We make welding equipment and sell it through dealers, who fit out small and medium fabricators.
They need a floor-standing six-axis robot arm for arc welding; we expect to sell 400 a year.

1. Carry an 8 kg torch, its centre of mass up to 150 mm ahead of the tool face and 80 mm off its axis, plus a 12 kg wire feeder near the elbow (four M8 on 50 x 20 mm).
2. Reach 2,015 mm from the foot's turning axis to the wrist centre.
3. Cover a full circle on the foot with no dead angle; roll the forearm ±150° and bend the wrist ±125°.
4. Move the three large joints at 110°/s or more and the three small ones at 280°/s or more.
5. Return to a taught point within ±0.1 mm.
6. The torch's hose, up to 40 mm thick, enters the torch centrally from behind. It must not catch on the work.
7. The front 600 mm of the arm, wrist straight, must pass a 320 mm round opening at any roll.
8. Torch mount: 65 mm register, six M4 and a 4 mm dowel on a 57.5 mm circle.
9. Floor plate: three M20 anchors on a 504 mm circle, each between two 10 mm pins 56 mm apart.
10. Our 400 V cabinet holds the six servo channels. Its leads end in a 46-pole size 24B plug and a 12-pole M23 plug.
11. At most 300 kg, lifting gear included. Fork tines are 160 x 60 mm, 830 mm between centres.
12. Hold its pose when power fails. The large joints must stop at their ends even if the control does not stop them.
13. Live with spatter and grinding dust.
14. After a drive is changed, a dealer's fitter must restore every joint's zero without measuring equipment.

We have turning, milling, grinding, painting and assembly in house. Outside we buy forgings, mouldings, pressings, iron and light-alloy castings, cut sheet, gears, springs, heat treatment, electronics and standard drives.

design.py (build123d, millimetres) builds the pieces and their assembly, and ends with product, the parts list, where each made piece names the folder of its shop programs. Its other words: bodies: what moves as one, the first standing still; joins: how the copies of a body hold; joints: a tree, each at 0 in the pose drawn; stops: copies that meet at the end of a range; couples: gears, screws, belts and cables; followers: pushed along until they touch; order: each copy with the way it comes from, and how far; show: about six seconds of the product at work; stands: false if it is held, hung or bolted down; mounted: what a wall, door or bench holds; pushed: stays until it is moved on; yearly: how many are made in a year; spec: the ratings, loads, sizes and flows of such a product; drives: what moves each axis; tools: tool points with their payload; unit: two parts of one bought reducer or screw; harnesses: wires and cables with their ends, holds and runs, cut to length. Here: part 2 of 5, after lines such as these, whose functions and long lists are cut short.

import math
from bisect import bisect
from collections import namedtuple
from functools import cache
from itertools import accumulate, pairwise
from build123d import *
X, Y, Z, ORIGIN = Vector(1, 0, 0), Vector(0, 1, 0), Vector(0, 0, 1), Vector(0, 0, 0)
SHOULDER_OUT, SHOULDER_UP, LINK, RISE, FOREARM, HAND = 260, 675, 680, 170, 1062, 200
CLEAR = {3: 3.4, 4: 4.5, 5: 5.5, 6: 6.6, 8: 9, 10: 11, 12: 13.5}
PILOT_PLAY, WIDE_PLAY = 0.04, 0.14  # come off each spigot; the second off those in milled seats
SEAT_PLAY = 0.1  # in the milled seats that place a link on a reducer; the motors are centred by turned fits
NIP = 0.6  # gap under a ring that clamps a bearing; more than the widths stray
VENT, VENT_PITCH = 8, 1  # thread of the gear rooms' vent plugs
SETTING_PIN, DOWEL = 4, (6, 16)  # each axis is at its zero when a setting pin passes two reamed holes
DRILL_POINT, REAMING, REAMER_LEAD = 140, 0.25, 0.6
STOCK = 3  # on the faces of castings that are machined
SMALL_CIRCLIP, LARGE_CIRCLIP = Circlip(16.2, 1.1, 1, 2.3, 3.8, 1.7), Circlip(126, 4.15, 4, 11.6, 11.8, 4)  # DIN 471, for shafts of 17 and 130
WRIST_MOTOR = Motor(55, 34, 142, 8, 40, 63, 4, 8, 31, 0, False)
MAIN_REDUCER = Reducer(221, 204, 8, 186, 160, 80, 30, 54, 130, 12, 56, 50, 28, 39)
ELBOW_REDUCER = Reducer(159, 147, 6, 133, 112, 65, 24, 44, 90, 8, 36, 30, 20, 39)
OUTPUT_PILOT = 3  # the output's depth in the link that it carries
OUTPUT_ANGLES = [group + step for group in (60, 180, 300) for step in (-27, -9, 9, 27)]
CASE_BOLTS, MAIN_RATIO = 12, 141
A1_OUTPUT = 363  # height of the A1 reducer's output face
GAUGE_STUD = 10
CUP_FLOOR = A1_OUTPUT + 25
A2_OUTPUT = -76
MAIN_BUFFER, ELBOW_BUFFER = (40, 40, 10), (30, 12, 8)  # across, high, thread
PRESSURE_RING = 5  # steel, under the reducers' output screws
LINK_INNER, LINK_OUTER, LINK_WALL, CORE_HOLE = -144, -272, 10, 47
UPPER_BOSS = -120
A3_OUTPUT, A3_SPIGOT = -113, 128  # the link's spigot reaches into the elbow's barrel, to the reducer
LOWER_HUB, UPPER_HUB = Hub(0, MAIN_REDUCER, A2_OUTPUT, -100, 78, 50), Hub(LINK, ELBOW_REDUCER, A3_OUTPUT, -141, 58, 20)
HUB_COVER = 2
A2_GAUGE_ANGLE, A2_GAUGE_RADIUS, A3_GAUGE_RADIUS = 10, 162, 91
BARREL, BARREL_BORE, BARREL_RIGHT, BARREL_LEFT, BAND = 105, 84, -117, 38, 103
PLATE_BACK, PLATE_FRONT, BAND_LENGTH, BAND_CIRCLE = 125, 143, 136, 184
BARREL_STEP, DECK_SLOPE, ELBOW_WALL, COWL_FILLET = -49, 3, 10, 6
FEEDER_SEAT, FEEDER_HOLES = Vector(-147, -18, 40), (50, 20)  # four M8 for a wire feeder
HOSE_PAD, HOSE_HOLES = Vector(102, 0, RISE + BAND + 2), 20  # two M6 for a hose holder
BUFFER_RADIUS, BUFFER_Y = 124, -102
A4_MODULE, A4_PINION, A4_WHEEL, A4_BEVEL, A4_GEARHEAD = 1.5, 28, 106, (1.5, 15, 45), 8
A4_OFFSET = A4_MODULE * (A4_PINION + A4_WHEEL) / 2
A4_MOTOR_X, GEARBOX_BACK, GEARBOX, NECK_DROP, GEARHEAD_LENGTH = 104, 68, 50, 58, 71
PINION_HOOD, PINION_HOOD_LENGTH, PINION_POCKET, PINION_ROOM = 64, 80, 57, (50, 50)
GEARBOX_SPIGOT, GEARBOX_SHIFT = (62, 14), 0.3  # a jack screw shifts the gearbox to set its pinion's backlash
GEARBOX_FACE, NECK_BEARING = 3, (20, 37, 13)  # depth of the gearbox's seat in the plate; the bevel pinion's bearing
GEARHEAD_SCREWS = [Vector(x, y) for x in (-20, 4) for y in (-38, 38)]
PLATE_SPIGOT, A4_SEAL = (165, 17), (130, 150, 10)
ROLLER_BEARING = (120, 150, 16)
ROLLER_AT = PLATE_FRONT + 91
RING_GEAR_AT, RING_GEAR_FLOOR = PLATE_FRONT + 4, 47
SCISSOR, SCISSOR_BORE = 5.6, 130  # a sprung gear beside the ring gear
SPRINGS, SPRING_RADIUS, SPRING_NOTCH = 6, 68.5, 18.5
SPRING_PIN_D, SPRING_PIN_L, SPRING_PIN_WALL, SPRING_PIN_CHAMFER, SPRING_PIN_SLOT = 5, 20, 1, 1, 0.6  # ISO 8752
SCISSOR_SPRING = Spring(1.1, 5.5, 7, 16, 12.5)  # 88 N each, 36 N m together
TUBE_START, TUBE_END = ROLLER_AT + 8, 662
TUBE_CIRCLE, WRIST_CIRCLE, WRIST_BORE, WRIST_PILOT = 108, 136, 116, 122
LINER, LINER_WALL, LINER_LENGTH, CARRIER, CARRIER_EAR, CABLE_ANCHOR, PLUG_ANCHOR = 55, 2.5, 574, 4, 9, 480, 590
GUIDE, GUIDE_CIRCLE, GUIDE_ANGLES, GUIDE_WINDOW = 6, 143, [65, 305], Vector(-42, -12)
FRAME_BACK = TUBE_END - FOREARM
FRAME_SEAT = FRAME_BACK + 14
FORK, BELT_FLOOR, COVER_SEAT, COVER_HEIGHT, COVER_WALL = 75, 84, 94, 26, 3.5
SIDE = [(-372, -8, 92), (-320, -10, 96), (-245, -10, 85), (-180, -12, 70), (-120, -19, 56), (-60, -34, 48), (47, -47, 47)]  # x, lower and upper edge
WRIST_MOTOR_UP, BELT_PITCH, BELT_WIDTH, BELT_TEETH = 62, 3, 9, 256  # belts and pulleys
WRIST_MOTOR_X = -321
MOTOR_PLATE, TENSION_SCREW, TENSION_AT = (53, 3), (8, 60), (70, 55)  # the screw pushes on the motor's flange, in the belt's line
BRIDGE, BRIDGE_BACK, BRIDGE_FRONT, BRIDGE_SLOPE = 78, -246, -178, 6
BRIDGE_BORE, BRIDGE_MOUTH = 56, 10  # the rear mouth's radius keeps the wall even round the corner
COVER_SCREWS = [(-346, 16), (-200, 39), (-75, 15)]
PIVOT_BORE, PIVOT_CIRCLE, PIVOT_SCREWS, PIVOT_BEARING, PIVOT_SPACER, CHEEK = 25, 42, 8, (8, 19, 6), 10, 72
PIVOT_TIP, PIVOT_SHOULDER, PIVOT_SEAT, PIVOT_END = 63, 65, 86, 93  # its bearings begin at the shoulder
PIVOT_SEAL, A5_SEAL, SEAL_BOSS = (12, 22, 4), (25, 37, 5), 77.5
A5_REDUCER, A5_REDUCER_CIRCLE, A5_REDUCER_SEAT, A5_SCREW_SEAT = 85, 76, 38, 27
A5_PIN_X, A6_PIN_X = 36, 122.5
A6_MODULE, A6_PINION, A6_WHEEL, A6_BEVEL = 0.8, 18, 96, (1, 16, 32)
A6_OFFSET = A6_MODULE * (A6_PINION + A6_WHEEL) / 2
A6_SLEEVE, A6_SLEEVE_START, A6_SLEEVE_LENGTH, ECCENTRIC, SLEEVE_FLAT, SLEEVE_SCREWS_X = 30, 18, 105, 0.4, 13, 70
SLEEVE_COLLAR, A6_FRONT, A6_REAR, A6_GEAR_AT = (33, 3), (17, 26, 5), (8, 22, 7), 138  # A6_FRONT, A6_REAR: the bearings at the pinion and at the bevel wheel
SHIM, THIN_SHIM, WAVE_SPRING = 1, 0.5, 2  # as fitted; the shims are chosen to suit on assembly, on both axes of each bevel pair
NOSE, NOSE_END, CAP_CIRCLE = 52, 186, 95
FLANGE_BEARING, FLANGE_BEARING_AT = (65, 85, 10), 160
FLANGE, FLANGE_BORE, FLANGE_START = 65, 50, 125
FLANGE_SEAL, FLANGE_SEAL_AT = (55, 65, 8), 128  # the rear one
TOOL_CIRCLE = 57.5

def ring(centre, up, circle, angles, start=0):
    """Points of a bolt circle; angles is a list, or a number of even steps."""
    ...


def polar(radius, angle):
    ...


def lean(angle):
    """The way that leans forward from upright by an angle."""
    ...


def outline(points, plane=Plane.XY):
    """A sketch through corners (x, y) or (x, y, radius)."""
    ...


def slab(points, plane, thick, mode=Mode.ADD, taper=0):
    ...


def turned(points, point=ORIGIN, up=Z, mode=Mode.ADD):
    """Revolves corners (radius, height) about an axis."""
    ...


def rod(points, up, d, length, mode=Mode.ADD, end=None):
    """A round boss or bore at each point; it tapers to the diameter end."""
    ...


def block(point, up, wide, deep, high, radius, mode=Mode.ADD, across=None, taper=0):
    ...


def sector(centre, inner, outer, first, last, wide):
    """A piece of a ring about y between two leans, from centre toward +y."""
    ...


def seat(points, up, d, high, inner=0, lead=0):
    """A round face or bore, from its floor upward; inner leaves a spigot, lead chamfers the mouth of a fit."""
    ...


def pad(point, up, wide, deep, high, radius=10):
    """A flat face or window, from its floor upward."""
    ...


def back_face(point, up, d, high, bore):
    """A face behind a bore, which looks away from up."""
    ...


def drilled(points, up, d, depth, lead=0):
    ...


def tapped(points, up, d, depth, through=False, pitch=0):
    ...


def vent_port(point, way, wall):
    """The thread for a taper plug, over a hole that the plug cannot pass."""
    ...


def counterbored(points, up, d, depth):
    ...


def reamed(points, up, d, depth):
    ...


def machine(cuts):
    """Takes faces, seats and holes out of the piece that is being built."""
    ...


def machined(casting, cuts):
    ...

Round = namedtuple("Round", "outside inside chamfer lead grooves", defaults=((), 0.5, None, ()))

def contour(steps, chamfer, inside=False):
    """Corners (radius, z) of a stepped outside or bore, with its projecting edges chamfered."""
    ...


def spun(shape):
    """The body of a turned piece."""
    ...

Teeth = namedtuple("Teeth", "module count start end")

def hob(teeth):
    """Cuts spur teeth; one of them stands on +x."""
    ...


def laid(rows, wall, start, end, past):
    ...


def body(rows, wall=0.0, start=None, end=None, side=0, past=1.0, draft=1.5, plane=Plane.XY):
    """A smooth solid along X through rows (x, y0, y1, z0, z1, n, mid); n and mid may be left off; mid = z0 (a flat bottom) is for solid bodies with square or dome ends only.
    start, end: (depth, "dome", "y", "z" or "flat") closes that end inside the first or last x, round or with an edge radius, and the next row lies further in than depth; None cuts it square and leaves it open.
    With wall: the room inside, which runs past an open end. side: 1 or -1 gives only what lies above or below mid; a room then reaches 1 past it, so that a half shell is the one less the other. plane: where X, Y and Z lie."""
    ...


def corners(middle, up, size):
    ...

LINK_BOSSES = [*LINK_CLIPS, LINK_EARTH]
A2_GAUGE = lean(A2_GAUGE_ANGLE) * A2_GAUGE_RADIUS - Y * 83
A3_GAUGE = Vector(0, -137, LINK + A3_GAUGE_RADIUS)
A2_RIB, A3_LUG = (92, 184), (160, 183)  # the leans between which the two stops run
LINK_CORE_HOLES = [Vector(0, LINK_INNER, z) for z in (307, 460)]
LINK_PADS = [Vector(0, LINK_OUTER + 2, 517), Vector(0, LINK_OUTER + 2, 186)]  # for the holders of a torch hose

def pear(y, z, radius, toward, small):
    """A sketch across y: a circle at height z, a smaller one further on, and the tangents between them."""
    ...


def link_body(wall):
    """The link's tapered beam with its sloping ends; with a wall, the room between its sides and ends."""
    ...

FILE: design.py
def link_recess(hub, toward, mouth, grow):
    """The pear-shaped recess over a hub's screws; it ramps up toward the link's middle."""
    wide = hub.recess + 2 + grow
    with BuildPart() as recess:
        loft([pear(hub.seat - hub.standoff - HUB_COVER + grow, hub.z, wide, math.copysign(hub.recess - mouth + 8, toward), mouth + grow),
              pear(LINK_OUTER - 8, hub.z, wide + 3, toward, mouth + grow)], ruled=True)
        rod(Vector(0, hub.seat - STOCK + 3 * grow, hub.z), -Y, 2 * (hub.recess + grow), 60, end=2 * (hub.recess + grow) + 3)
    return recess.part


RECESSES = ((LOWER_HUB, 82, 54), (UPPER_HUB, -66, 38))


@cache
def link_hollow():
    with BuildPart() as hollow:
        add(link_body(LINK_WALL))
        block(Vector(0, (LINK_INNER + LINK_OUTER) / 2, 92), Z, 300, LINK_INNER - LINK_OUTER - 2 * LINK_WALL, LINK - 166, 0, Mode.INTERSECT)
        for recess in RECESSES:
            add(link_recess(*recess, LINK_WALL), mode=Mode.SUBTRACT)
    return hollow.part


@cache
def link_casting():
    with BuildPart() as link:
        add(link_body(0))
        add(link_hollow(), mode=Mode.SUBTRACT)
        rod(Y * (A2_OUTPUT + OUTPUT_PILOT + STOCK), -Y, 184, 78, end=192)
        rod(Vector(0, UPPER_BOSS + STOCK, LINK), -Y, 160, 30, end=164)
        rod(Vector(0, A3_OUTPUT + OUTPUT_PILOT + STOCK, LINK), -Y, A3_SPIGOT + 2 * STOCK, 12, end=A3_SPIGOT + 2 * STOCK + 1)
        sector(Y * (LINK_INNER - 2), 90, 124, *A2_RIB, 38)  # meets the A2 buffers
        sector(Vector(0, LINK_INNER - 4, LINK), 108, 140, *A3_LUG, 54)  # meets the A3 buffers
        rod(A2_GAUGE + Y * STOCK, -Y, 26, 67, end=38)
        block(Vector(A2_GAUGE.X, LINK_INNER - 2, 204), Y, 10, 80, 12, 4)
        block(A3_GAUGE + Vector(0, STOCK, -8), -Y, 20, 34, 33, 9)
        rod([p + Y * STOCK for p in LINK_BOSSES], -Y, 20, 22, end=24)
        for recess in RECESSES:
            add(link_recess(*recess, 0), mode=Mode.SUBTRACT)
        rod(LINK_CORE_HOLES, -Y, CORE_HOLE - 2 * STOCK, LINK_WALL + 1, Mode.SUBTRACT)
    return link.part


def cover_posts(hub):
    return ring(Vector(0, hub.seat, hub.z), -Y, hub.recess, 3, 90)


def hub_cuts(hub):
    face, floor, reducer = Vector(0, hub.output, hub.z), Vector(0, hub.seat, hub.z), hub.reducer
    return [
        seat(face + Y * OUTPUT_PILOT, Y, reducer.output + 60, STOCK),
        seat(face, Y, reducer.output + SEAT_PLAY, OUTPUT_PILOT, lead=0.5),
        drilled(ring(face, Y, reducer.out_circle, OUTPUT_ANGLES), Y, CLEAR[reducer.out_bolt], hub.output - hub.seat + STOCK),
        seat(floor, -Y, 2 * hub.recess - 2, STOCK),
        tapped([face], Y, 16, hub.output - hub.seat + STOCK, True),  # drain plug, set in thread sealant
        tapped(cover_posts(hub), -Y, 5, 10),
    ]


LINK_CUTS = [
    *hub_cuts(LOWER_HUB),
    *hub_cuts(UPPER_HUB),
    seat(Vector(0, UPPER_BOSS, LINK), Y, 172, A3_OUTPUT + OUTPUT_PILOT - UPPER_BOSS, A3_SPIGOT, 0.5),
    seat(LINK_BOSSES, Y, 26, STOCK),
    seat([p - Y * (LINK_WALL + 1) for p in LINK_CORE_HOLES], Y, CORE_HOLE, LINK_WALL + 1, lead=0.5),
    tapped(LINK_BOSSES, Y, 6, 12),
    seat(A2_GAUGE, Y, 30, STOCK),
    seat(A3_GAUGE, Y, 15, STOCK),
    tapped([A2_GAUGE, A3_GAUGE], Y, 8, GAUGE_STUD + 2),
    drilled([A3_GAUGE - Y * 30], -Y, 5, 15),  # for the setting pin
    *[pad(point, -Y, 64, 34, 3, 5) for point in LINK_PADS],
    tapped([p + X * x for p in LINK_PADS for x in (-15, 15)], -Y, 6, 11, True),
]


def make_link_arm():
    return machined(link_casting(), LINK_CUTS)


def hub_cover(hub):
    with BuildPart() as cover:
        rod(ORIGIN, Z, 2 * hub.recess - 3, HUB_COVER)
        rod(ring(ORIGIN, Z, hub.recess, 3, 90), Z, CLEAR[5], HUB_COVER, Mode.SUBTRACT)
    return cover.part


def make_shoulder_cover():
    return hub_cover(LOWER_HUB)


def make_elbow_cover():
    return hub_cover(UPPER_HUB)


# ---------------------------------------------------------------- Elbow housing, from A3

COWL = [(-76, -54, 54, 30, 126, 3, 66), (-56, -54, 54, 30, 176, 3, 100), (-10, -54, 54, 30, 225, 3, 138), (50, -60, 60, 30, 256, 2.7, 158), (95, -78, 78, 50, 268, 2.2, 167),
        (PLATE_BACK + 2, -102.5, 102.5, 67.5, 272.5, 2, RISE)]
COWL_INSIDE = [(-68, -54, 54, 30, 148, 3, 80), *COWL[1:4], (95, -72, 78, 56, 267, 2.2, 167), (PLATE_BACK + 2, -86, 98, 76, 268, 2, RISE)]  # the wall thickens toward the plate
PLATE_MIDDLE, PLATE_FACE = Vector(PLATE_BACK, 0, RISE), Vector(PLATE_FRONT, 0, RISE)
A4_SEAL_SEAT = PLATE_FACE + X * (PLATE_SPIGOT[1] - A4_SEAL[2])
BAND_ANGLES = [45, 140, 172, 204, 304]
GEARBOX_CIRCLE = 88
A3_BUFFERS = [(Vector(BUFFER_RADIUS, BUFFER_Y, 5), -Z), (lean(36) * BUFFER_RADIUS + Y * BUFFER_Y - lean(-50) * ELBOW_BUFFER[1], lean(-50))]  # seat, way
CONSOLE_CLIP, COWL_CLIP, ELBOW_EARTH = Vector(-126, 6, 12), Vector(-20, -36, 150), Vector(-170, 6, 10)
A3_PIN, BAND_DOWEL = Vector(0, -120, A3_GAUGE_RADIUS), 90
JACK_SCREW = PLATE_MIDDLE + Vector(10, A4_OFFSET + GEARBOX_SPIGOT[0] / 2, 0)  # its tip


def elbow_barrel():
    """The A3 barrel; left of its step it runs out into a closed neck, which carries the plate."""
    crown = Vector(*polar(BARREL, 90 - DECK_SLOPE))
    deck = crown + Vector(*polar(120, -DECK_SLOPE))
    with BuildPart() as barrel:
        with BuildSketch(Plane.XZ.offset(-BARREL_LEFT)):
            with BuildLine():
                front = FilletPolyline((BARREL, 0), (BARREL, 52), (deck.X, 78), radius=40)
                Polyline(front @ 1, deck, crown)
                ThreePointArc(crown, (-BARREL, 0), front @ 0)
            make_face()
        extrude(amount=BARREL_LEFT - BARREL_STEP)
        fillet(barrel.edges().filter_by(Axis.Y, reverse=True), 4)
        turned([(0, BARREL_RIGHT), (81, BARREL_RIGHT, 2), (82, -101, 4), (94, -100, 4), (95, BARREL_STEP - 1, 3), (100, BARREL_STEP), (0, BARREL_STEP)], up=Y)
    return barrel.part


@cache
def elbow_casting():
    with BuildPart() as elbow:
        # The cowl is open behind and to the left, where the torch hose comes in
        add(body(COWL, draft=0))
        add(body(COWL_INSIDE, ELBOW_WALL, draft=0), mode=Mode.SUBTRACT)
        slab([(-28, 20), (-28, 190, 30), (45, 285), (130, 285), (130, 20)], Plane.YZ.offset(-90), 150, Mode.SUBTRACT)
        slab([(-110, 20), (-110, 90), (20, 90), (20, 222), (70, 285), (130, 285), (130, 20)], Plane.YZ.offset(60), 70, Mode.SUBTRACT)
        add(elbow_barrel())
        foot = [edge for edge in elbow.edges(Select.NEW) if edge.length > 18 and edge.center().Y > BARREL_STEP and edge.center().X < 30]
        fillet(foot, COWL_FILLET)
        revolve(outline([(90, -50), (90, -62), (95.5, -62), (96, -54.5, COWL_FILLET), (104, -54.4), (106, -50)], Plane(ORIGIN, lean(-46), lean(-46).cross(Y))), Axis.Y, 80)
        slab([(20, 80), (88, 10), (104, 20), (104, 54, 40), (124, 80), (124, 98), (60, 99, 30)], Plane.XZ.offset(44), 26)  # gusset from the neck to the buffer horn
        rod(PLATE_MIDDLE - X * STOCK, X, 2 * BAND, PLATE_FRONT - PLATE_BACK + 2 * STOCK)
        rod(PLATE_FACE, X, PLATE_SPIGOT[0] + 2 * STOCK + 1, PLATE_SPIGOT[1] + STOCK, end=PLATE_SPIGOT[0] + 2 * STOCK)
        rod(PLATE_MIDDLE + Vector(-STOCK, A4_OFFSET, 0), X, 2 * GEARBOX + 3, PLATE_FRONT - PLATE_BACK + 2 * STOCK)
        # Buffer horn, console for a wire feeder, and bosses
        (low, _), (high, way) = A3_BUFFERS
        slab([(60, 30), (88, 8), (116, 8), (115, 90, 20), (110, 122, 4), (101, 122, 3), (74, 70), (56, 60)], Plane.XZ.offset(90), 16)
        block(Vector(84, -68, 32), X, 44, 54, 38, 8, taper=5)
        block(low - X * 8, Z, 50, 36, 30, 16, taper=2)
        rod(high, -way, 34, 41, end=18)
        sector(Y * -113, 78, 105, 42, 98, 16)  # rib along the buffers
        rod(A3_PIN, Y, 12, 26, end=16)
        rod(COWL_CLIP - Y * 14, Y, 26, 14 + STOCK, end=22)
        slab([(-80, FEEDER_SEAT.Z + STOCK), (-184, FEEDER_SEAT.Z + STOCK, 6), (-184, -14, 24), (-60, -84)], Plane.XZ.offset(-2), 40)
        slab([(-70, 18), (-175, 18, 6), (-175, -9, 16), (-60, -72)], Plane.XZ.offset(10), 21, Mode.SUBTRACT)
        rod([CONSOLE_CLIP - Y * 6, ELBOW_EARTH - Y * 6], Y, 26, 6 + STOCK, end=22)
        with BuildPart() as lug:
            slab([(-42, -84), (-14, -106, 16), (-10, -146, 8), (26, -146, 8), (30, -102, 16), (56, -74)], Plane.XZ.offset(14), 40)
            fillet(lug.edges().filter_by(Axis.Y, reverse=True), 5)
        block(HOSE_PAD + Z * STOCK, -Z, 36, 18, 16, 5)
        with BuildPart(mode=Mode.SUBTRACT) as neck_room:
            slab([(0, 0), (80, 0), (92, 12), (95, 56, 40), (118, 88, 6), (20, 92)], Plane.XZ.offset(ELBOW_WALL - BARREL_LEFT), 70)
            fillet(neck_room.edges().filter_by(Axis.Y, reverse=True), 4)
        flange = A3_OUTPUT + ELBOW_REDUCER.front + STOCK
        turned([(0, -120), (63, -120), (63, flange), (BARREL_BORE, flange), (BARREL_BORE + 1, -40, 3), (BARREL - 12, -36, 3), (BARREL - 11, BARREL_LEFT + 1), (0, BARREL_LEFT + 1)], up=Y, mode=Mode.SUBTRACT)
        rod(PLATE_MIDDLE - X * 10, X, 122, 40, Mode.SUBTRACT)
        rod(A4_SEAL_SEAT + X * STOCK, X, A4_SEAL[1] - 2 * STOCK - 1, PLATE_SPIGOT[1], Mode.SUBTRACT, A4_SEAL[1] - 2 * STOCK)
        block(Vector(A4_MOTOR_X - 30, A4_OFFSET + 10, 0), Z, 130, 92, RISE - 38, 6, Mode.SUBTRACT)  # room for the A4 gearhead
    return elbow.part


A3_SEAT = Y * (A3_OUTPUT + ELBOW_REDUCER.front)
ELBOW_CUTS = [
    seat(A3_SEAT, Y, 164, STOCK),
    seat(Y * (BARREL_RIGHT - 1), Y, ELBOW_REDUCER.body + SEAT_PLAY, A3_SEAT.Y - BARREL_RIGHT + 1, lead=1),
    tapped(ring(Y * BARREL_RIGHT, -Y, ELBOW_REDUCER.circle, CASE_BOLTS), -Y, 6, A3_SEAT.Y - BARREL_RIGHT, True),
    reamed([A3_PIN], -Y, SETTING_PIN, 10),
    seat([CONSOLE_CLIP, COWL_CLIP, ELBOW_EARTH], Y, 28, STOCK),
    tapped([CONSOLE_CLIP, COWL_CLIP, ELBOW_EARTH], Y, 6, 12),
    seat(PLATE_FACE + X * PLATE_SPIGOT[1], X, PLATE_SPIGOT[0] + 12, STOCK),
    seat(PLATE_FACE, X, 320, STOCK, PLATE_SPIGOT[0] + 12),
    seat(PLATE_FACE, X, PLATE_SPIGOT[0] + 36, PLATE_SPIGOT[1], PLATE_SPIGOT[0] - WIDE_PLAY, 0.5),
    seat(A4_SEAL_SEAT, X, A4_SEAL[1], A4_SEAL[2], lead=0.5),
    seat(PLATE_FACE + X * STOCK, X, A4_SEAL[0] + 10, A4_SEAL_SEAT.X - PLATE_FRONT - STOCK, lead=0.3),  # room for the ring gear's lead cone
    seat(PLATE_MIDDLE + Vector(-STOCK - 1, A4_OFFSET, 0), X, 47, PLATE_FRONT - PLATE_BACK + PLATE_SPIGOT[1] + STOCK + 1),
    reamed(ring(PLATE_FACE, X, BAND_CIRCLE, [BAND_DOWEL]), X, DOWEL[0], DOWEL[1] / 2),
    drilled(ring(PLATE_FACE, X, BAND_CIRCLE, BAND_ANGLES), X, CLEAR[8], PLATE_FRONT - PLATE_BACK),
    tapped(ring(PLATE_FACE + Vector(STOCK, A4_OFFSET, 0), X, GEARBOX_CIRCLE, [30, 150, 210, 330]), X, 5, PLATE_FRONT + STOCK - PLATE_BACK - GEARBOX_FACE, True),
    seat(ring(PLATE_MIDDLE, X, BAND_CIRCLE, BAND_ANGLES[:-1]), -X, 18, 50),
    seat(ring(PLATE_MIDDLE, X, BAND_CIRCLE, BAND_ANGLES[-1:]), -X, 20, STOCK),  # between the barrel and the gearhead's room
    seat(PLATE_MIDDLE + Vector(GEARBOX_FACE, A4_OFFSET, 0), -X, 2 * GEARBOX + 6, GEARBOX_FACE + STOCK),
    seat(PLATE_MIDDLE + Vector(GEARBOX_FACE + 1.5, A4_OFFSET, 0), -X, 68, 1.5),  # for the O-ring
    seat(PLATE_MIDDLE + Vector(GEARBOX_SPIGOT[1] + 0.5, A4_OFFSET, 0), -X, GEARBOX_SPIGOT[0] + 2 * GEARBOX_SHIFT, GEARBOX_SPIGOT[1] - GEARBOX_FACE - 1),
    pad(FEEDER_SEAT, Z, 92, 64, STOCK),
    tapped(corners(FEEDER_SEAT, Z, FEEDER_HOLES), Z, 8, 14),
    pad(HOSE_PAD, Z, 46, 30, STOCK),
    tapped([HOSE_PAD + X * side * HOSE_HOLES / 2 for side in (-1, 1)], Z, 6, 10),
]
GUIDE_SCREWS = ring(PLATE_MIDDLE - X * STOCK, X, GUIDE_CIRCLE, GUIDE_ANGLES)
ELBOW_HOLES = [tapped([point], way, 8, 14) for point, way in A3_BUFFERS] + [tapped(GUIDE_SCREWS, -X, 5, 12), tapped([JACK_SCREW + Y * 20.5], Y, 6, 21, True)]


def make_elbow_housing():
    return machined(elbow_casting(), ELBOW_CUTS + ELBOW_HOLES)


# ---------------------------------------------------------------- A4 gearbox, from the elbow plate's back on the pinion's axis

GEARBOX_LENGTH = PLATE_BACK - GEARBOX_BACK
NECK = Vector(A4_MOTOR_X - PLATE_BACK, 0, -NECK_DROP)
GEARBOX_ANGLES = [30, 150, 210, 330]


@cache
def gearbox_casting():
    with BuildPart() as box:
        rod(ORIGIN, X, GEARBOX_SPIGOT[0] + 2 * STOCK, GEARBOX_SPIGOT[1] + STOCK)
        rod(X * (-GEARBOX_LENGTH - STOCK), X, 2 * GEARBOX, GEARBOX_LENGTH + GEARBOX_FACE + 2 * STOCK)
        block(NECK - Z * STOCK, Z, 66, 66, 20, 7)
        block(NECK - Vector(8, 0, STOCK), Z, 38, 88, 20, 6)
        rod(NECK - Z * STOCK, Z, 31, 40, Mode.SUBTRACT, 22)
        turned([(0, -80), (33, -80), (33, -8, 6), (20, -8), (20, 20), (0, 20)], up=X, mode=Mode.SUBTRACT)
    return box.part


A4_BEARING_AT = -6
NECK_SHIMS = [NECK + Z * z for z in (3 + SHIM + NECK_BEARING[2], 3)]  # over and under the bevel pinion's bearing; the gearhead's pilot clamps all three
GEARBOX_CUTS = [
    seat(X * -GEARBOX_LENGTH, -X, 2 * GEARBOX + 6, STOCK),
    seat(X * (10 - GEARBOX_LENGTH), -X, 76, 10, lead=0.5),
    seat(X * -14, -X, 72, GEARBOX_LENGTH - 24),
    seat(X * (A4_BEARING_AT + 15 + WAVE_SPRING), -X, 52, 19),  # a wave spring and the bevel wheel's thrust seat the shaft on the rear bearing's shim
    seat(X * (GEARBOX_SPIGOT[1] + STOCK), -X, 46, 6),
    seat(X * GEARBOX_SPIGOT[1], X, GEARBOX_SPIGOT[0] + 10, STOCK),
    seat(X * GEARBOX_FACE, X, 2 * GEARBOX + 5, GEARBOX_SPIGOT[1] - GEARBOX_FACE, GEARBOX_SPIGOT[0], 0.5),
    *[drilled(ring(X * x, way, GEARBOX_CIRCLE, GEARBOX_ANGLES), way, 6, depth) for x, way, depth in ((-GEARBOX_LENGTH, -X, 41), (GEARBOX_FACE, X, 20))],  # from both ends
    seat(NECK, -Z, 112, STOCK),
    seat(NECK_SHIMS[1], -Z, 40, 3, lead=0.5),
    seat(NECK_SHIMS[0] + Z * SHIM, -Z, NECK_BEARING[1], NECK_BEARING[2] + 2 * SHIM, lead=0.5),
    seat(NECK_SHIMS[0] + Z * (SHIM + 16), -Z, 31, 16),
    tapped([NECK + p for p in GEARHEAD_SCREWS], -Z, 5, 10),
]


def make_a4_gearbox():
    return machined(gearbox_casting(), GEARBOX_CUTS)


PINION_HOOD_SHAPE = Round([(PINION_HOOD - WIDE_PLAY, PINION_HOOD_LENGTH)], [PINION_ROOM, (0, PINION_HOOD_LENGTH)], 0.3)
PINION_HOOD_TIP, PINION_HOOD_ARC = 12, 30
PINION_HOOD_SCREWS = [Vector(-8, y, PINION_POCKET) for y in (-9, 9)]
PINION_HOOD_CUTS = [
    seat(Vector(-A4_OFFSET, 0, PINION_POCKET), Z, 2 * BAND + 1, PINION_HOOD_LENGTH - PINION_POCKET),  # the tip lies on the band
    drilled(PINION_HOOD_SCREWS, Z, CLEAR[5], PINION_POCKET - PINION_ROOM[1]),
    pad(Vector(-17.5, 0, PINION_POCKET / 2), -X, 70, 70, 15, 9),  # window to the ring gear
]


def pinion_hood_blank():
    with BuildPart() as hood:
        spun(PINION_HOOD_SHAPE)
        with BuildSketch(Plane.XZ):
            with BuildLine():
                tip_arc = RadiusArc((PINION_HOOD_TIP, PINION_HOOD_LENGTH), (PINION_HOOD / 2, PINION_POCKET), PINION_HOOD_ARC)
                Polyline(tip_arc @ 1, (PINION_HOOD, PINION_HOOD_LENGTH), tip_arc @ 0)
            make_face()
        revolve(axis=Axis.Z, mode=Mode.SUBTRACT)
    return hood.part


def make_pinion_hood():
    """Closes the band over the A4 pinion; it is screwed and bonded into its pocket."""
    return machined(pinion_hood_blank(), PINION_HOOD_CUTS)


# ---------------------------------------------------------------- Forearm tube, from its rear end along z

TUBE_LENGTH = TUBE_END - TUBE_START
TUBE_FLANGE = PLATE_FRONT + BAND_LENGTH + 1 - TUBE_START
TUBE_WAIST = [(74, 65), (66, 89), (61.5, 125), (58.5, 182), (56.5, 247), (55.5, 317), (56, 345)]
TUBE_REAR = [(ROLLER_BEARING[0], TUBE_FLANGE), (2 * BAND, TUBE_FLANGE + 19)]  # seat of the bearing and the seal's sleeve, flange
A4_PIN = Vector(0, -98)
TUBE_SPIGOT = 3


def tube_shape(stock):
    """The forearm tube, with stock on what is turned."""
    (track, flange), (rim, face) = TUBE_REAR
    rear = [(r + stock, z - stock) for r, z in contour(TUBE_REAR, 0.5)[:-2]] if not stock else [(track / 2 + stock, -stock), (track / 2 + stock, flange - stock), (rim / 2 + stock, flange - stock)]
    pilot, end = (WRIST_PILOT - WIDE_PLAY) / 2, TUBE_LENGTH + TUBE_SPIGOT + stock
    front = [(83, end)] if stock else [(83, TUBE_LENGTH), (pilot, TUBE_LENGTH), (pilot, end - 0.5), (pilot - 0.5, end)]
    with BuildPart() as tube:
        with BuildSketch(Plane.XZ):
            with BuildLine():
                Polyline((48, -stock), *rear, (rim / 2 + stock, face), (80, face + 1), (79, 64), TUBE_WAIST[0])
                Spline(*TUBE_WAIST)
                RadiusArc(TUBE_WAIST[-1], (66, 359), 16)
                RadiusArc((66, 359), (78, 375), -20)
                Polyline((78, 375), (83, 402), *front, (WRIST_BORE / 2, end), (WRIST_BORE / 2, 373), (49, 349), (49, 247), (54, 125), (58, 81), (57, 55), (48, 35), (48, -stock))
            make_face()
        revolve(axis=Axis.Z)
    return tube.part


TUBE_CUTS = [
    tapped(ring(ORIGIN, -Z, TUBE_CIRCLE, 12), -Z, 6, 14),
    tapped(ring(Z * TUBE_LENGTH, Z, WRIST_CIRCLE, 8, 22.5), Z, 6, 15),
    reamed([Vector(0, WRIST_CIRCLE / 2, TUBE_LENGTH)], Z, DOWEL[0], DOWEL[1] / 2),
]
TUBE_HOLES = [reamed([A4_PIN + Z * TUBE_FLANGE], -Z, SETTING_PIN, 20)]


def make_forearm_tube():
    return machined(tube_shape(0), TUBE_CUTS + TUBE_HOLES)


# ---------------------------------------------------------------- Wrist frame and hand, from the wrist centre

SIDE_ROWS = [(x, low, high, -COVER_HEIGHT, COVER_HEIGHT, 3.2, 0) for x, low, high in SIDE]
SIDE_ENDS = dict(start=(16, "dome"), end=(47, "dome"))
CORE_PLUGS = [(Vector(-180, 0, 76 * side), lean(90 - 50 * side)) for side in (1, -1)]


def side_point(side, x, y, z):
    """A point of the right (1) or left (-1) side member; y counts outward."""
    return Vector(x, -side * y, side * z)


TENSION_BOSSES = [side_point(side, BRIDGE_BACK + 18, *TENSION_AT) for side in (1, -1)]


def side_outline(inset=0):
    """The plan of a side member, as a face on Plane.XY."""
    rows = laid(SIDE_ROWS, inset, SIDE_ENDS["start"], SIDE_ENDS["end"], 0)
    return Face(Wire([Edge.make_spline([Vector(r[0], r[1]) for r in rows] + [Vector(r[0], r[2]) for r in rows[::-1]], periodic=True)]))


@cache
def cover_casting():
    with BuildPart() as cover:
        add(body(SIDE_ROWS, side=1, **SIDE_ENDS))
        extrude(cover.faces().filter_by(Plane.XY).sort_by(Axis.Z)[0], amount=2)
        with BuildPart(mode=Mode.SUBTRACT) as room:
            add(body(SIDE_ROWS, COVER_WALL, side=1, **SIDE_ENDS))
            extrude(room.faces().filter_by(Plane.XY).sort_by(Axis.Z)[0], amount=2)
            rod([Vector(x, y, -4) for x, y in COVER_SCREWS], Z, 11, COVER_HEIGHT + 4, Mode.SUBTRACT, 14)
    return cover.part


COVER_CUTS = [
    pad(Vector(-162, 24, 0), -Z, 450, 170, 2, 41),
    drilled([Vector(*p) for p in COVER_SCREWS], -Z, CLEAR[4], 14),
    seat(Z * (COVER_HEIGHT - COVER_WALL + 1), -Z, 12, 2),  # room for the draw screw's head
    seat([Vector(*p, 13) for p in COVER_SCREWS], Z, 8, COVER_HEIGHT - 12),
]


def make_belt_cover():
    return machined(cover_casting(), COVER_CUTS)


def bridge(profile, reach, mode=Mode.ADD):
    """A ring about x with corners (radius, x), which runs on flat to the high edge of each side member."""
    turned(profile, up=X, mode=mode)
    for side in (1, -1):
        out = (Z * side).rotate(Axis.X, BRIDGE_SLOPE)
        slab(profile, Plane(ORIGIN, out, out.cross(X)), -reach, mode)

@cache
def frame_casting():
    with BuildPart() as member:  # the right side member; the left one is the same, turned half round x
        plane = Plane.XZ.offset(FORK + 1)
        extrude(plane * side_outline(), amount=COVER_SEAT - FORK + 1, dir=-Y)
        block(side_point(1, WRIST_MOTOR_X, FORK - 2, WRIST_MOTOR_UP), -Y, 60, 58, 5, 8)
        rod(side_point(1, 0, FORK - 2, 0), -Y, 56, 5)
        with BuildPart(mode=Mode.SUBTRACT):
            extrude(Plane.XZ.offset(BELT_FLOOR + 1.5) * side_outline(5), amount=20, dir=-Y)
            rod([side_point(1, x, BELT_FLOOR, z) for x, z in COVER_SCREWS], -Y, 13, 22, Mode.SUBTRACT, 11)
        rod(side_point(1, 0, PIVOT_SEAT + 2, 0), Y, 54, 4, end=58)
    with BuildPart() as wrist:
        turned([(0, FRAME_BACK - STOCK), (83, FRAME_BACK - STOCK), (87, FRAME_BACK + 18, 20), (87, -354, 3), (0, -354)], up=X)
        for side in (1, -1):  # roots of the side members
            slab([(0, 0), (-side * 91, 0), (-side * 91, side * 90, 14), (side * 6, side * 86)], Plane.YZ.offset(-356), -28, taper=14)
        turned([(0, FRAME_BACK - STOCK), (WRIST_BORE / 2, FRAME_BACK - STOCK), (WRIST_BORE / 2, FRAME_SEAT + 2), (75, FRAME_SEAT + 2), (75.5, -354), (0, -354)], up=X, mode=Mode.SUBTRACT)
        # The hollow bridge guides the torch hose
        bridge([(0, BRIDGE_BACK), (BRIDGE, BRIDGE_BACK, 8), (BRIDGE, BRIDGE_FRONT - 12), (BRIDGE - 12, BRIDGE_FRONT), (0, BRIDGE_FRONT)], FORK + 2)
        turned([(0, BRIDGE_BACK - 1), (BRIDGE_BORE, BRIDGE_BACK - 1), (BRIDGE_BORE, BRIDGE_BACK), (BRIDGE_BORE / 2, BRIDGE_BACK, BRIDGE_MOUTH), (BRIDGE_BORE / 2, BRIDGE_FRONT), (0, BRIDGE_FRONT)],
               up=X, mode=Mode.SUBTRACT)
        add(member.part)
        add(member.part.rotate(Axis.X, 180))
        back, front = BRIDGE_BACK + 6, BRIDGE_FRONT - 6
        bridge([(34, back, 4), (BRIDGE - 7, back, 4), (BRIDGE - 7, front - 10), (BRIDGE - 17, front), (34, front, 4)], 70, Mode.SUBTRACT)
        for side in (1, -1):  # cored out to an even wall on the side members
            block(side_point(side, (back + front) / 2, FORK + 1, 15), Y * side, front - back, 36, 26, 4, Mode.SUBTRACT)
        rod(TENSION_BOSSES, -X, 23, 15, end=25)
        for point, way in CORE_PLUGS:
            rod(point, -way, 24, 14, end=28)
            rod(point + way * 4, -way, 12, 22, Mode.SUBTRACT)
    return wrist.part


def side_cuts(side):
    out, motor = Y * -side, side_point(side, WRIST_MOTOR_X, BELT_FLOOR, WRIST_MOTOR_UP)
    pivot, arm, wall = side_point(side, 0, PIVOT_SEAT, 0), PIVOT_SEAT - FORK, BELT_FLOOR - FORK
    screws = ring(pivot, out, PIVOT_CIRCLE, PIVOT_SCREWS)
    return [
        pad(side_point(side, -162, COVER_SEAT, 24), out, 450, 170, 2, 41),
        seat(pivot, out, 60, 2),
        seat(pivot - out * (arm + 3), out, PIVOT_BORE, arm + 3, lead=0.5),
        tapped(screws, out, 4, arm, True) if side > 0 else drilled(screws, out, CLEAR[4], arm + 2),
        tapped([side_point(side, x, COVER_SEAT, z) for x, z in COVER_SCREWS], out, 4, 9),
        pad(motor, out, MOTOR_PLATE[0] + 7, MOTOR_PLATE[0] + 1, COVER_SEAT - BELT_FLOOR, 4.2),
        pad(motor - out * (wall + 3), out, 46, 40.5, wall + 3, 20),  # the motor slides to tension its belt
        *[pad(p - out * (wall + 0.5), out, 9, 4.5, wall + 0.5, 2.2) for p in ring(motor, out, WRIST_MOTOR.circle, 4, 45)],
        pad(side_point(side, WRIST_MOTOR_X + 14, FORK, WRIST_MOTOR_UP), -out, 92, 100, 2, 40),
    ]


CARRIER_RECESS = TUBE_SPIGOT + CARRIER + 0.2
FRAME_EARTH = Vector(FRAME_SEAT, *polar(WRIST_CIRCLE / 2, 135))
FRAME_CUTS = [
    seat(X * FRAME_BACK, -X, 180, STOCK),
    seat(X * (FRAME_BACK + CARRIER_RECESS), -X, WRIST_PILOT, CARRIER_RECESS, lead=0.5),
    seat(ring(X * (FRAME_BACK + CARRIER_RECESS), -X, WRIST_PILOT, 2), -X, CARRIER_EAR, CARRIER_RECESS),
    drilled(ring(X * FRAME_BACK, -X, WRIST_CIRCLE, 8, 22.5), -X, CLEAR[6], 16),
    back_face(X * FRAME_SEAT, -X, 150, 3, WRIST_BORE),
    reamed([Vector(FRAME_BACK, 0, WRIST_CIRCLE / 2)], -X, DOWEL[0], DOWEL[1] / 2 + 1),
    tapped([FRAME_EARTH + X * (FRAME_BACK - FRAME_SEAT)], -X, 6, FRAME_SEAT - FRAME_BACK, True),
    reamed([Vector(A5_PIN_X, -BELT_FLOOR - 1.5, 0)], -Y, SETTING_PIN, 11),
    pad(X * -38, X, 2 * FORK, 80, 68, 9),
    pad(Vector(-30, 19 - SEAL_BOSS, 0), X, 40, 68, 78, 9),  # way in for the hand's seal boss
    *side_cuts(1),
    *side_cuts(-1),
]
DRIVER_HOLES = [Vector(BRIDGE_FRONT, p.Y, p.Z) for p in (*ring(ORIGIN, X, WRIST_CIRCLE, 8, 22.5), FRAME_EARTH)]  # through the bridge, to the flange's screws
FRAME_HOLES = [
    *[tapped([point], way, 16, 15, True) for point, way in CORE_PLUGS],
    drilled(DRIVER_HOLES, X, 10.5, BRIDGE_FRONT - BRIDGE_BACK),
    drilled([Vector(BRIDGE_FRONT, p.Y, p.Z) for p in TENSION_BOSSES], X, CLEAR[TENSION_SCREW[0]], BRIDGE_FRONT - TENSION_BOSSES[0].X),  # for the tension screws and their key
    tapped(TENSION_BOSSES, X, TENSION_SCREW[0], 18, True),
]


def make_wrist_frame():
    return machined(frame_casting(), FRAME_CUTS + FRAME_HOLES)


def make_motor_plate():
    """Lies over the slots under a wrist motor's four screws, and slides with the motor"""
    wide, thick = MOTOR_PLATE
    with BuildPart() as plate:
        block(ORIGIN, Z, wide, wide, thick, 4.2)
        rod(ORIGIN, Z, 20, thick, Mode.SUBTRACT)
        rod(ring(ORIGIN, Z, WRIST_MOTOR.circle, 4, 45), Z, CLEAR[4], thick, Mode.SUBTRACT)
    return plate.part


# Cheeks: x, lower and upper edge, left and right face, fullness, widest line
RIGHT_CHEEK = [(-38, -38, 38, 24, 71, (2.8, 6), 40), (40, -34, 34, 24, 69, (2.8, 6), 40), (110, -28, 28, 24, 66, (2.8, 6), 38), (174, -24, 24, 22, 62, (2.8, 6), 36)]
LEFT_CHEEK = [(5, -43, 43, -70, -34, 5, -46), (50, -35, 35, -68, -32, 5, -44), (95, -29, 29, -52, -28, 4, -38), (156, -29, 29, -44, -20, 3, -29)]
PINION_AXIS = Y * -A6_OFFSET
SLEEVE_AXIS = PINION_AXIS + Z * ECCENTRIC
SLEEVE_SCREWS = [SLEEVE_AXIS + Vector(SLEEVE_SCREWS_X, y, -SLEEVE_FLAT) for y in (-5, 5)]  # their tips
SLEEVE_SEAT, SLEEVE_FLOOR = A6_SLEEVE_START + SLEEVE_COLLAR[1] + THIN_SHIM, A6_SLEEVE_START + A6_SLEEVE_LENGTH + 2
NOSE_LUG = 49
HAND_NIPPLES = [PINION_AXIS + Vector(-10, 0, -38), Vector(146, 0, -NOSE_LUG)]  # of the bevel pair and the spur pair
CHEEK_VENT, NOSE_VENT = PINION_AXIS + Vector(8, 0, -37.5), Vector(154, 50, 0)


@cache
def hand_casting():
    with BuildPart() as hand:
        turned([(0, 120), (45, 120, 4), (47, 146, 60), (NOSE, 180, 20), (NOSE, NOSE_END + 2), (0, NOSE_END + 2)], up=X)
        add(body(RIGHT_CHEEK, start=(38, "z"), end=(10, "dome"), plane=Plane.XZ))
        add(body(LEFT_CHEEK, plane=Plane.XZ))
        turned([(0, 29), (46, 29, 3), (46, CHEEK + 2), (0, CHEEK + 2)], up=Y)
        block(Vector(125, 0, NOSE_LUG), -Z, 16, 18, 16, 3, taper=-3)
        block(Vector(136, 0, -NOSE_LUG), Z, 38, 16, 14, 3, taper=-3)
        rod(HAND_NIPPLES[0], Z, 12, 6, end=14)
        rod(Vector(A5_PIN_X, -CHEEK - 1, 0), Y, 11, 8, end=14)
        rod(Y * -(SEAL_BOSS + 2), Y, 47, 19.5, end=54)
        rod(NOSE_VENT + Y * 2, -Y, 15, 8, end=20)
        with BuildPart(mode=Mode.SUBTRACT) as pocket:  # between the left cheek's ribs
            slab([(49, -26, 6), (106, -20, 6), (106, 20, 6), (49, 26, 6)], Plane.XZ.offset(-40), 20)
            fillet(pocket.edges().group_by(Axis.Y)[-1], 4)
        turned([(0, 100), (25, 100), (25, 138), (37, 140), (38, NOSE_END + 2), (0, NOSE_END + 2)], up=X, mode=Mode.SUBTRACT)
        rod(Y * (A5_REDUCER_SEAT + 2), Y, A5_REDUCER - 6, 38, Mode.SUBTRACT, A5_REDUCER - 4)
    return hand.part


HAND_CUTS = [
    seat(X * NOSE_END, X, 2 * NOSE + 6, 2),
    seat(X * FLANGE_BEARING_AT, X, FLANGE_BEARING[1], NOSE_END - FLANGE_BEARING_AT, lead=0.5),
    seat(X * (A6_GEAR_AT - 1), X, 80, FLANGE_BEARING_AT - A6_GEAR_AT + 1),
    seat(X * FLANGE_SEAL_AT, X, FLANGE_SEAL[1], FLANGE_SEAL[2] + 1, lead=0.5),
    seat(X * (FLANGE_START - 1), X, FLANGE_SEAL[0], FLANGE_SEAL_AT - FLANGE_START + 1),  # room for the flange's lead cone
    tapped(ring(X * NOSE_END, X, CAP_CIRCLE, 6, 30), X, 3, 9),
    counterbored([PINION_AXIS - X * 38], -X, 34.5, 38 + SLEEVE_SEAT),
    reamed([PINION_AXIS - X * 38], -X, 35, 17),
    counterbored([SLEEVE_AXIS + X * SLEEVE_SEAT], -X, A6_SLEEVE - REAMING, SLEEVE_FLOOR - SLEEVE_SEAT),
    reamed([SLEEVE_AXIS + X * SLEEVE_SEAT], -X, A6_SLEEVE, 75),
    counterbored([PINION_AXIS + X * SLEEVE_FLOOR], -X, 20, 27.5),
    reamed([Vector(A5_PIN_X, -CHEEK - 1, 0)], -Y, SETTING_PIN, 8),
    seat(Y * CHEEK, Y, 98, 2),
    seat(Y * A5_REDUCER_SEAT, Y, A5_REDUCER, CHEEK - A5_REDUCER_SEAT, lead=0.5),
    seat(NOSE_VENT, Y, 18, 2),
    tapped([NOSE_VENT], Y, VENT, 10.5, True, VENT_PITCH),
    seat(Y * -SEAL_BOSS, -Y, 54, 2),
    seat(Y * -PIVOT_SHOULDER, -Y, A5_SEAL[1] - 0.01, SEAL_BOSS - PIVOT_SHOULDER, lead=0.5),  # for the bearing and its seal
    seat(Y * (11 - PIVOT_SHOULDER), -Y, 33, 11),
]
HAND_HOLES = [
    tapped(ring(Y * A5_REDUCER_SEAT, Y, A5_REDUCER_CIRCLE, 8, 22.5), Y, 4, 9, True),
    tapped([p - Z * 21 for p in SLEEVE_SCREWS], -Z, 4, 21, True),
    *[tapped([point], -Z, 6, wall, True) for point, wall in zip(HAND_NIPPLES, (22, 10))],
    *vent_port(CHEEK_VENT - Z, -Z, 23),
    reamed([Vector(A6_PIN_X, 0, NOSE_LUG)], Z, SETTING_PIN, 10),  # the pin comes through a gauge on the tool flange's dowel hole
]


def make_hand():
    return machined(hand_casting(), HAND_CUTS + HAND_HOLES)


# ---------------------------------------------------------------- Turned pieces, along z

def round_piece(shape, cuts=(), teeth=None):
    with BuildPart() as piece:
        spun(shape)
        if teeth:
            hob(teeth)
        machine(cuts)
    return piece.part


def tip(module, count):
    return module * (count + 2)


def flat(d, start, end):
    """A flat, 0.5 deep, on the +x side of a shaft."""
    return pad(Vector(d / 2 - 0.5, 0, (start + end) / 2), X, d + 8, end - start, 1, 3.2)


BEARING_SEAT = ROLLER_AT - PLATE_FRONT + ROLLER_BEARING[2]
BEARING_RING_CIRCLE = 168
BAND_SHAPE = Round([(2 * BAND, BAND_LENGTH)], [(PLATE_SPIGOT[0], 50), (142, ROLLER_AT - PLATE_FRONT), (ROLLER_BEARING[1] + PILOT_PLAY, BEARING_SEAT - NIP), (186, BAND_LENGTH)])
RING_GEAR_TEETH, SCISSOR_TEETH = Teeth(A4_MODULE, A4_WHEEL, 15, 33), Teeth(A4_MODULE, A4_WHEEL, 0, SCISSOR)
BAND_VENT = RING_GEAR_AT + RING_GEAR_TEETH.end - PLATE_FRONT  # over the joint of ring gear and scissor gear, so that a pointed screw in it draws their teeth into line
BAND_PORTS = [(way * BAND + Z * z, way) for way, z in ((Vector(*polar(1, 310)), 26), (Vector(*polar(1, 240)), BAND_VENT))]  # grease nipple and vent
BAND_HOLES = [tapped(BAND_PORTS[0][:1], BAND_PORTS[0][1], 6, 21, True), *vent_port(*BAND_PORTS[1], 21), tapped([p + X * A4_OFFSET for p in PINION_HOOD_SCREWS], -Z, 5, 11)]
BAND_CUTS = [
    tapped(ring(ORIGIN, -Z, BAND_CIRCLE, [-a for a in BAND_ANGLES]), -Z, 8, 20),
    reamed(ring(ORIGIN, Z, BAND_CIRCLE, [BAND_DOWEL]), -Z, DOWEL[0], DOWEL[1] / 2 + 1),
    seat(Vector(A4_OFFSET, 0, PINION_POCKET), -Z, PINION_HOOD, PINION_POCKET),
    reamed([A4_PIN + Z * BAND_LENGTH], Z, SETTING_PIN, 10),
    tapped(ring(Z * (BEARING_SEAT - NIP), Z, BEARING_RING_CIRCLE, 8), Z, 6, 15),
]
BEARING_RING_SHAPE = Round([(186 - WIDE_PLAY, 18)], [(140, 7), (A4_SEAL[1], 18)])
BEARING_RING_CUTS = [drilled(ring(Z * 18, Z, BEARING_RING_CIRCLE, 8), Z, CLEAR[6], 18)]
RING_GEAR_LENGTH = TUBE_START - RING_GEAR_AT - NIP
SCISSOR_GROOVE = RING_GEAR_TEETH.end + SCISSOR
RING_GEAR_SHAPE = Round(  # seal track, teeth, hub for the scissor gear, and the spigot that is pressed into the bearing
    [(A4_SEAL[0], RING_GEAR_TEETH.start), (tip(A4_MODULE, A4_WHEEL), RING_GEAR_TEETH.end), (SCISSOR_BORE - 0.1, ROLLER_AT - RING_GEAR_AT), (ROLLER_BEARING[0] + 0.01, RING_GEAR_LENGTH)],
    [(119, RING_GEAR_FLOOR), (96, RING_GEAR_LENGTH)], lead=(A4_SEAL[0] - 6, 6.5), grooves=[(LARGE_CIRCLIP.groove, SCISSOR_GROOVE, LARGE_CIRCLIP.wide)])
RING_GEAR_CUTS = [drilled(ring(Z * RING_GEAR_LENGTH, Z, TUBE_CIRCLE, 12), Z, CLEAR[6], RING_GEAR_LENGTH - RING_GEAR_FLOOR)]
SPRING_TURNS = [Rot(Z=360 * k / SPRINGS) for k in range(SPRINGS)]
SPRING_SEAT = Vector(SPRING_RADIUS, SPRING_NOTCH / 2, RING_GEAR_TEETH.end)
SPRING_PINS = [(turn * Pos(SPRING_SEAT - Y * (SCISSOR_SPRING.fitted + SPRING_PIN_D / 2))).position for turn in SPRING_TURNS]
RING_GEAR_HOLES = [drilled(SPRING_PINS, Z, SPRING_PIN_D, RING_GEAR_TEETH.end - RING_GEAR_TEETH.start)]
A4_SHAFT_START = -GEARBOX_LENGTH - 3
A4_SHAFT_TEETH = Teeth(A4_MODULE, A4_PINION, 96, 121)
A4_SHAFT_SHAPE = Round([(15.01, 29), (24.9, 54), (25.01, 69), (32, A4_SHAFT_TEETH.start), (tip(A4_MODULE, A4_PINION), A4_SHAFT_TEETH.end)])
A4_KEY = Vector(4.5, 0, 18)
A4_SHAFT_CUTS = [pad(A4_KEY, X, 5, 16, 3, 2.49)]  # keyway to DIN 6885
GEARBOX_COVER_SHAPE = Round([(56, 8), (2 * GEARBOX, 16), (76 - PILOT_PLAY, 22)], [(0, 10), (27, 13 - SHIM), (32, 22)], 1)
GEARBOX_PORTS = [Vector(0, y, 8) for y in (33, -32.5)]  # grease nipple and vent
GEARBOX_COVER_CUTS = [drilled(ring(Z * 16, Z, GEARBOX_CIRCLE, GEARBOX_ANGLES), Z, 6, 8)]
GEARBOX_COVER_HOLES = [tapped(GEARBOX_PORTS[:1], -Z, 6, 14, True), tapped(GEARBOX_PORTS[1:], -Z, VENT, 14, True, VENT_PITCH)]
CENTRING_HUB = CUP_FLOOR - A1_OUTPUT + 4
CENTRING_SHAPE = Round([(MAIN_REDUCER.bore - 0.02, CENTRING_HUB), (MAIN_REDUCER.body - 0.02, CENTRING_HUB + PRESSURE_RING)], [(40, CENTRING_HUB + PRESSURE_RING)])
CENTRING_CUTS = [drilled(ring(Z * (CENTRING_HUB + PRESSURE_RING), Z, MAIN_REDUCER.out_circle, OUTPUT_ANGLES), Z, CLEAR[12], PRESSURE_RING)]
PIVOT_LENGTH, PIVOT_FLANGE = PIVOT_END - PIVOT_TIP, PIVOT_SEAT + THIN_SHIM - PIVOT_TIP
SPACER_AT = PIVOT_SHOULDER + 2 * PIVOT_BEARING[2] + PIVOT_SPACER
PIVOT_SHAPE = Round(  # the journal is bedded in liquid sealant
    [(PIVOT_BORE - 0.02, PIVOT_FLANGE), (53, PIVOT_LENGTH)], [(PIVOT_BEARING[1] - 0.01, SPACER_AT - PIVOT_TIP), (17, PIVOT_LENGTH - PIVOT_SEAL[2]), (PIVOT_SEAL[1], PIVOT_LENGTH)],
    0.4, lead=(PIVOT_BORE - 2.5, 2.2))
PIVOT_HOLES = ring(Z * PIVOT_LENGTH, Z, PIVOT_CIRCLE, PIVOT_SCREWS)
PIVOT_CUTS = [counterbored(PIVOT_HOLES, Z, 7.5, 4), drilled(PIVOT_HOLES, Z, CLEAR[4], PIVOT_LENGTH - PIVOT_FLANGE)]
SPACER_LENGTH = COVER_SEAT - SPACER_AT
SPACER_SHAPE = Round([(PIVOT_SEAL[0], SPACER_LENGTH)], [(8.02, SPACER_LENGTH)], 0.3, lead=(PIVOT_SEAL[0] - 2, 1.8))
A5_SHAFT_START, PULLEY_END = 49, 111.5
A5_SHAFT_SHAPE = Round([(7.98, PIVOT_SHOULDER - A5_SHAFT_START - 3), (10.5, PIVOT_SHOULDER - A5_SHAFT_START), (8, PULLEY_END - A5_SHAFT_START)], chamfer=0.4)
A5_SHAFT_CUTS = [flat(8, -5, 10), flat(8, 55, 68), drilled([ORIGIN], -Z, CLEAR[4], 32), drilled([Z * (PULLEY_END - A5_SHAFT_START)], Z, CLEAR[4], 32)]  # a draw screw holds the wave generator
A6_SHAFT_START = 7
A6_SHAFT_TEETH = Teeth(A6_MODULE, A6_PINION, A6_GEAR_AT - 1 - A6_SHAFT_START, A6_GEAR_AT + 13 - A6_SHAFT_START)
CIRCLIP_GROOVE = (SMALL_CIRCLIP.groove, A6_SLEEVE_START + A6_SLEEVE_LENGTH - A6_SHAFT_START, SMALL_CIRCLIP.wide)
A6_SHAFT_SHAPE = Round(  # the front bearing goes on over the teeth, and the hob runs out in the neck
    [(8.005, 18), (11.5, 23), (19.5, CIRCLIP_GROOVE[1] - A6_FRONT[2]), (A6_FRONT[0] + 0.005, A6_SHAFT_TEETH.start - 11), (tip(A6_MODULE, A6_PINION), A6_SHAFT_TEETH.end)],
    chamfer=0.3, grooves=[CIRCLIP_GROOVE, (12.3, A6_SHAFT_TEETH.start - 11, 11)])
A6_SHAFT_CUTS = [flat(8, -5, 10.5)]
A6_SLEEVE_SHAPE = Round([SLEEVE_COLLAR, (A6_SLEEVE - 0.02, 76), (A6_SLEEVE - 0.4, A6_SLEEVE_LENGTH)], chamfer=0.25)
A6_SLEEVE_CUTS = [
    seat(Vector(ECCENTRIC, 0, A6_REAR[2]), -Z, A6_REAR[1], A6_REAR[2], lead=0.3),  # its floor takes the bevel wheel's thrust
    drilled([X * ECCENTRIC], -Z, 18, 11),
    seat(Vector(ECCENTRIC, 0, A6_SLEEVE_LENGTH - A6_FRONT[2] - WAVE_SPRING), Z, A6_FRONT[1], A6_FRONT[2] + WAVE_SPRING, lead=0.3),  # its floor carries the wave spring
    counterbored([Vector(ECCENTRIC, 0, A6_SLEEVE_LENGTH)], Z, 21, A6_SLEEVE_LENGTH - 10.5),
    pad(Vector(SLEEVE_FLAT, 0, SLEEVE_SCREWS_X - A6_SLEEVE_START), X, 30, 12, 2, 4.2),
]
A6_GEAR_TEETH, A6_GEAR_LENGTH = Teeth(A6_MODULE, A6_WHEEL, 0, 12), FLANGE_BEARING_AT - A6_GEAR_AT
A6_GEAR_SHAPE = Round([(tip(A6_MODULE, A6_WHEEL), A6_GEAR_TEETH.end), (70, A6_GEAR_LENGTH)], [(60, A6_GEAR_LENGTH)], 0.3)
FLANGE_LENGTH = HAND - FLANGE_START
FLANGE_SHAPE = Round(  # the ring gear clamps the inner rings
    [(FLANGE_SEAL[0], A6_GEAR_AT - FLANGE_START), (60.06, FLANGE_BEARING_AT + NIP - FLANGE_START), (FLANGE_BEARING[0] + 0.01, 55), (70, 58), (FLANGE, FLANGE_LENGTH)],
    [(FLANGE_BORE, FLANGE_LENGTH)], 0.3, lead=(FLANGE_SEAL[0] - 4, 5))
FLANGE_CUTS = [tapped(ring(Z * FLANGE_LENGTH, Z, TOOL_CIRCLE, 6), Z, 4, 8), reamed(ring(Z * FLANGE_LENGTH, Z, TOOL_CIRCLE, [90]), Z, 4, 6)]
NOSE_CAP_SHAPE = Round([(FLANGE_BEARING[1] - WIDE_PLAY, 6 + NIP), (2 * NOSE, 11), (84, 15)], [(80, 13), (FLANGE + 2, 15)])
NOSE_CAP_CUTS = [drilled(ring(Z * 11, Z, CAP_CIRCLE, 6, 30), Z, CLEAR[3], 5, lead=1.66)]  # countersunk for ISO 10642
GAUGE_SHAPE = Round([(8, 8), (6.4, GAUGE_STUD), (14, 22), (9, 25)])
GAUGE_POST_SHAPE = Round([(8, 8), (6.4, GAUGE_STUD), (18, 116), (9, 121)])


def spanner_flats(d, z):
    return [pad(Vector(side * (d / 2 - 1), 0, z), X * side, d + 8, 8, 2, 3.2) for side in (1, -1)]


GAUGE_CUTS, GAUGE_POST_CUTS = spanner_flats(14, 16), spanner_flats(18, 20)
GAUGE_HOLES, GAUGE_POST_HOLES = ([reamed([Z * shape.outside[-1][1]], Z, SETTING_PIN, depth)] for shape, depth in ((GAUGE_SHAPE, 25), (GAUGE_POST_SHAPE, 10)))


def make_a1_centring_ring():
    """Centres the A1 motor's flange on the reducer itself, and lies under the output screws."""
    return round_piece(CENTRING_SHAPE, CENTRING_CUTS)


def make_a4_band():
    return round_piece(BAND_SHAPE, BAND_CUTS + BAND_HOLES)


def make_a4_retaining_ring():
    return round_piece(BEARING_RING_SHAPE, BEARING_RING_CUTS)


def make_a4_ring_gear():
    return round_piece(RING_GEAR_SHAPE, RING_GEAR_CUTS + RING_GEAR_HOLES, RING_GEAR_TEETH)
